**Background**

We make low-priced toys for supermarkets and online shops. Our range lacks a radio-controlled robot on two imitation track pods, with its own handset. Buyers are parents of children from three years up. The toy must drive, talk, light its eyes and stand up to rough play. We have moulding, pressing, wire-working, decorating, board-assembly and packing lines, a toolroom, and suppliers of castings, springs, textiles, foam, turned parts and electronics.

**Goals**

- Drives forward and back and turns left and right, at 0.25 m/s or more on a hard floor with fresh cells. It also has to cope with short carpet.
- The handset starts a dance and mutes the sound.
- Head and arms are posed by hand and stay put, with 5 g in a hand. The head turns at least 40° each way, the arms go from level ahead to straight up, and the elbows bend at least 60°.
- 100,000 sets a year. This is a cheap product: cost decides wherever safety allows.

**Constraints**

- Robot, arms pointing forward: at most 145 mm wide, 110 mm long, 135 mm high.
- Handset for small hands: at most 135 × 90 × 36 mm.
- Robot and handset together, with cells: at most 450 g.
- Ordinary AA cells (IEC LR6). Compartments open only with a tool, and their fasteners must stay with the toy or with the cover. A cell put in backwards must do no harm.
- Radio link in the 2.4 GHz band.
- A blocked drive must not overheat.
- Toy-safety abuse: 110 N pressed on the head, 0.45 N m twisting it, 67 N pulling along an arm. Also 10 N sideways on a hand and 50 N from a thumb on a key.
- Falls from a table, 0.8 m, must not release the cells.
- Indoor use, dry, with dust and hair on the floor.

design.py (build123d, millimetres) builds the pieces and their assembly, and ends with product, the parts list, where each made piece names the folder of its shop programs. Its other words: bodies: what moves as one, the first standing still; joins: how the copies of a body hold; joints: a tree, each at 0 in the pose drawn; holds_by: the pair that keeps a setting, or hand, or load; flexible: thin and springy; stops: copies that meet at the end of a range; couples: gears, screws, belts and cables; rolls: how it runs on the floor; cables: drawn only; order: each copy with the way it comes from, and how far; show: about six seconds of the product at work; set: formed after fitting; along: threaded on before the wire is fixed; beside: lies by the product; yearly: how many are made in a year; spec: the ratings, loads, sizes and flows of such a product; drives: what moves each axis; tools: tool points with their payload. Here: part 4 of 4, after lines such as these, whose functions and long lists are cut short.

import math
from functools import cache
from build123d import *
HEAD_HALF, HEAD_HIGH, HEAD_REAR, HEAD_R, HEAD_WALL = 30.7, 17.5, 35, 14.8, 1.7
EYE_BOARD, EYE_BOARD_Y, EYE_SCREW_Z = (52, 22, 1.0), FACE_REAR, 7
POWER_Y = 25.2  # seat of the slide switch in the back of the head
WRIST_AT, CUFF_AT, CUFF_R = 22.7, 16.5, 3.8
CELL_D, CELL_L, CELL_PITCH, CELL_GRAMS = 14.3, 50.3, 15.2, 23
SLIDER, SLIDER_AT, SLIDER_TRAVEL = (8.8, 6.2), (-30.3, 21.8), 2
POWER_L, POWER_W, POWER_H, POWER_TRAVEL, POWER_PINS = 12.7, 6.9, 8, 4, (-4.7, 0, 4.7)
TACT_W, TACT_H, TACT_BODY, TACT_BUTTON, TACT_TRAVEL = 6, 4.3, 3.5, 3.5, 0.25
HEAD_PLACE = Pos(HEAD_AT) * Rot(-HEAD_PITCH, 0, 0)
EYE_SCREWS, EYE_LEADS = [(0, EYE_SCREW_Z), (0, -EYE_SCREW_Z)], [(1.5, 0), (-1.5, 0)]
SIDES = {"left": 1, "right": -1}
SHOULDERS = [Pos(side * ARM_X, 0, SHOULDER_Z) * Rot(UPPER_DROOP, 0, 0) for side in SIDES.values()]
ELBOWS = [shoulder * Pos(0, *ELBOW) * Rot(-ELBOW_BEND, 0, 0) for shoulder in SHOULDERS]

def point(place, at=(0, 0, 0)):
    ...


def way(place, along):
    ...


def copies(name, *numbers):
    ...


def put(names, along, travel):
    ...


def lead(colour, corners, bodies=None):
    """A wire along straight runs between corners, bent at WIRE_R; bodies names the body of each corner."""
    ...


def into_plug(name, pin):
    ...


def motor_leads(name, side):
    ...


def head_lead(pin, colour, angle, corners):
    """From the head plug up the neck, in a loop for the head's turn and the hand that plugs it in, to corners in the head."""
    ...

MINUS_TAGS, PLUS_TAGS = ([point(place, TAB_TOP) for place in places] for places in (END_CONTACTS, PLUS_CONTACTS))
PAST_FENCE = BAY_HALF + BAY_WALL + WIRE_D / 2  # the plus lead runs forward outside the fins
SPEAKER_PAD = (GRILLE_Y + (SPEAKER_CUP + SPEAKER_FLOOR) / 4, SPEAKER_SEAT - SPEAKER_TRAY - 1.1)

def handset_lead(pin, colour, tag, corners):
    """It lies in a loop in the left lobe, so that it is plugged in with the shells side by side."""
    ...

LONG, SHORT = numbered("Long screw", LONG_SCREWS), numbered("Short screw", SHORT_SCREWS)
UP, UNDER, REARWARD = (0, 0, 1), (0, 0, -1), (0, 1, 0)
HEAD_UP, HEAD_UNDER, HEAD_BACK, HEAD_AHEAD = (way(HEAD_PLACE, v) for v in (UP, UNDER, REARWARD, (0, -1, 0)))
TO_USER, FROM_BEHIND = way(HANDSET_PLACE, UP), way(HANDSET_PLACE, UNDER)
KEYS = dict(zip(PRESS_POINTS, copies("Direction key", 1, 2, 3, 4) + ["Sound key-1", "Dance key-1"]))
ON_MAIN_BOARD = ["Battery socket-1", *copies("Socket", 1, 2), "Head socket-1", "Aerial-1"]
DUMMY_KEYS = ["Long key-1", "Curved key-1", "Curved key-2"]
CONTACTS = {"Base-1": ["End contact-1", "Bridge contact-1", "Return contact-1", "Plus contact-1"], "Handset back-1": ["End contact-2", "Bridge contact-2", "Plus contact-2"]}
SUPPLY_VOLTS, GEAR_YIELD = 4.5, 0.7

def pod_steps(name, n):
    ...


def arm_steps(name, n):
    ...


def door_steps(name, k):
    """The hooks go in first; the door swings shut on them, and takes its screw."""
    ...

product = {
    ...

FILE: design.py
    # Rails: 4.5 V from three AA cells, 0.8 A at most, through the 3 A plug J1 (no other lead fits it), the polarity guard Q1, the resettable fuse F1 and the power switch (head plug J4, pins 1 and 2);
    #   the suppressor D2 holds it near 7 V when the toy is pushed along and its motors generate;
    #   3.3 V, 30 mA, from the 16 V regulator U2 for the radio controller U1; 3 V, 25 mA, from two AA cells in the handset, through its own plug, fuse, polarity guard and slide switch.
    # Left and right motor, limited to 0.29 A each: the dual bridge U4 (DRV8847, 18 V, with dead time, brake and thermal cut-out), by the 2 A plugs J2 and J3, two leads each.
    # Speaker: sound chip U3, transistor Q2 and the series resistor R5, by J4 pins 3 and 4. Eye board: transistor Q3, by J4 pins 5 and 6.
    # There are no brakes, encoders, sensors, fans or stop button: the power switch cuts the drives, and the controller stops them when a key is let go or the link is lost.
    "cables": [
        lead("black", [MINUS_TAGS[0], (*MINUS_TAGS[0][:2], into_plug("battery", 1)[0][2]), *into_plug("battery", 1)]),
        lead("red", [PLUS_TAGS[0], (*PLUS_TAGS[0][:2], 30.5), (PAST_FENCE, PLUS_TAGS[0][1], 34), (PAST_FENCE, 5, 43), (24, 4, 50), *into_plug("battery", 0)]),
        *[wire for name, side in SIDES.items() for wire in motor_leads(name, side)],
        head_lead(0, "red", 120, [(0, POWER_Y - 2.6, -5), (0, POWER_Y - 2.6, -0.2)]),
        head_lead(1, "orange", 60, [(POWER_PINS[2], POWER_Y - 2.6, -4), (POWER_PINS[2], POWER_Y - 2.6, -0.2)]),
        head_lead(2, "yellow", 180, [(-1.4, SPEAKER_PAD[0], 4), (-1.4, *SPEAKER_PAD)]),
        head_lead(3, "green", 0, [(1.4, SPEAKER_PAD[0], 4), (1.4, *SPEAKER_PAD)]),
        *[head_lead(pin, colour, angle, [(x, -5, z), (x, EYE_BOARD_Y + EYE_BOARD[2], z)]) for pin, colour, angle, (x, z) in zip((4, 5), ("blue", "white"), (300, 240), EYE_LEADS)],
        handset_lead(0, "red", PLUS_TAGS[1], [(-35, 13.6, 0.5), (-35, 21, -15.5), (-46, 19, -15.5), (-46, -8, -15.5), (-46, -8, -9)]),
        handset_lead(1, "black", MINUS_TAGS[1], [(-44, -1.6, 0.5), (-44, -21, -2), (-44, -21, -9)]),
    ],
    # Motors, switch, speaker and eye board come with their leads soldered on; the plugs pass the pods' windows and the neck's slot as these parts are laid in.
    "order": [
        *pod_steps("left", 1), *pod_steps("right", 2), arm_steps("left", 1), arm_steps("right", 2),
        {"group": "main board", "steps": [{"put": ["Main board-1"]}, put(ON_MAIN_BOARD, UP, 8)]},
        {"group": "face", "steps": [{"put": ["Face-1"]}, put(copies("Eye ring", 1, 2), HEAD_BACK, 12), put(copies("Pupil", 1, 2), HEAD_AHEAD, 8),
                                    put("Eye board-1", HEAD_BACK, 8), put(SHORT["eye board"], HEAD_BACK, 10)]},
        {"group": "hood", "steps": [{"put": ["Hood-1"]}, put(["Speaker-1", "Speaker cone-1"], HEAD_UNDER, 20)]},
        {"group": "head", "steps": [
            {"put": ["Neck stem-1"]}, put("Neck ring-1", UP, 12), put("Lower head shell-1", UP, 12), put(LONG["neck"], UP, 30), put("@face", HEAD_UP, 20),
            put(copies("Ear", 1, 2), HEAD_UP, 28), put(["Power switch-1", "Power lever-1"], HEAD_UP, 12), put("@hood", HEAD_UP, 24), put(LONG["head"], HEAD_UNDER, 32)]},
        {"group": "handset board", "steps": [{"put": ["Handset board-1"]}, *[put([f"Key switch-{n}", f"Key button-{n}"], TO_USER, 6) for n in range(1, 7)],
                                            put(["Handset switch-1", "Handset lever-1"], TO_USER, 8), put(["Lamp-1", "Aerial-2"], TO_USER, 8), put("Slider-1", TO_USER, 8),
                                            put("Socket-3", FROM_BEHIND, 8)]},
        {"group": "handset back", "steps": [{"put": ["Handset back-1"]}, put("Door insert-2", FROM_BEHIND, 10), put(CONTACTS["Handset back-1"], FROM_BEHIND, 22)]},
        {"group": "handset", "steps": [
            {"put": ["Handset front-1"]}, put([*KEYS.values(), *DUMMY_KEYS], FROM_BEHIND, 18), put("@handset board", FROM_BEHIND, 18), put(SHORT["handset board"], FROM_BEHIND, 12),
            put("Plug-3", FROM_BEHIND, 10), put("@handset back", FROM_BEHIND, 12), put(LONG["handset"], FROM_BEHIND, 26), put(copies("Cell", 4, 5), FROM_BEHIND, 20), *door_steps("Handset door-1", 1)]},
        {"put": ["Base-1"]},
        put("Door insert-1", UNDER, 14), put(CONTACTS["Base-1"], UNDER, 28),
        put("@left pod", (1, 0, 0), 12), put("@right pod", (-1, 0, 0), 12), put(LONG["foot"], UP, 30), put(LONG["lower foot"], UNDER, 12),
        put("@main board", UP, 12), put(LONG["main board"], UP, 16), put(["Battery plug-1", *copies("Plug", 1, 2)], UP, 10),
        put("Torso front-1", (0, -1, 0), 50), put("@head", REARWARD, 50), put("Head plug-1", UP, 10), put("@left arm", REARWARD, 50), put("@right arm", REARWARD, 50),
        put("Torso rear-1", REARWARD, 55), put(LONG["torso"], REARWARD, 58),
        put(copies("Cell", 1, 2, 3), UNDER, 28), *door_steps("Battery door-1", 0),
        put("@handset", UP, 20),
    ],
    "show": [
        {"move": {"power": POWER_TRAVEL, "handset power": SLIDER_TRAVEL}, "light": True, "seconds": 0.5},
        {"move": {"roll": 120, "forward key": TACT_TRAVEL}, "seconds": 1.2},
        {"move": {"head turn": 40, "forward key": 0, "left shoulder": -80, "left elbow": -25, "right elbow": 35}, "seconds": 1.1},
        {"move": {"head turn": -40, "left shoulder": 10, "left elbow": 30, "right shoulder": -110, "right elbow": -25}, "seconds": 1.3},
        {"move": {"head turn": 0, "left shoulder": 0, "left elbow": 0, "right shoulder": 0, "right elbow": 0}, "seconds": 0.9},
        {"move": {"roll": 0, "back key": TACT_TRAVEL}, "seconds": 1.2},
    ],
    # Loads: a toy's abuse tests (110 N pressed, 0.45 N m twisted, 67 N pulled), a child's push across a claw, and a thumb on a key.
    "spec": {"grams": 272 + 5 * CELL_GRAMS, "volts": SUPPLY_VOLTS, "loads": [
        {"on": "Hood-1", "newtons": 110, "way": list(UNDER), "at": point(HEAD_PLACE, (0, 16, HEAD_HIGH))},
        {"joint": "head turn", "newton_metres": 0.45},
        {"on": "Left upper arm-1", "newtons": 67, "way": [1, 0, 0], "at": point(SHOULDERS[0])},
        {"on": "Left forearm-1", "newtons": 67, "way": way(ELBOWS[0], (0, -1, 0)), "at": point(ELBOWS[0], (0, -WRIST_AT, 0))},
        {"on": "Right forearm-1", "newtons": 10, "way": [-1, 0, 0], "at": point(ELBOWS[1], (0, -30, 0))},
        {"on": "Direction key-1", "newtons": 50, "way": FROM_BEHIND}]},
}
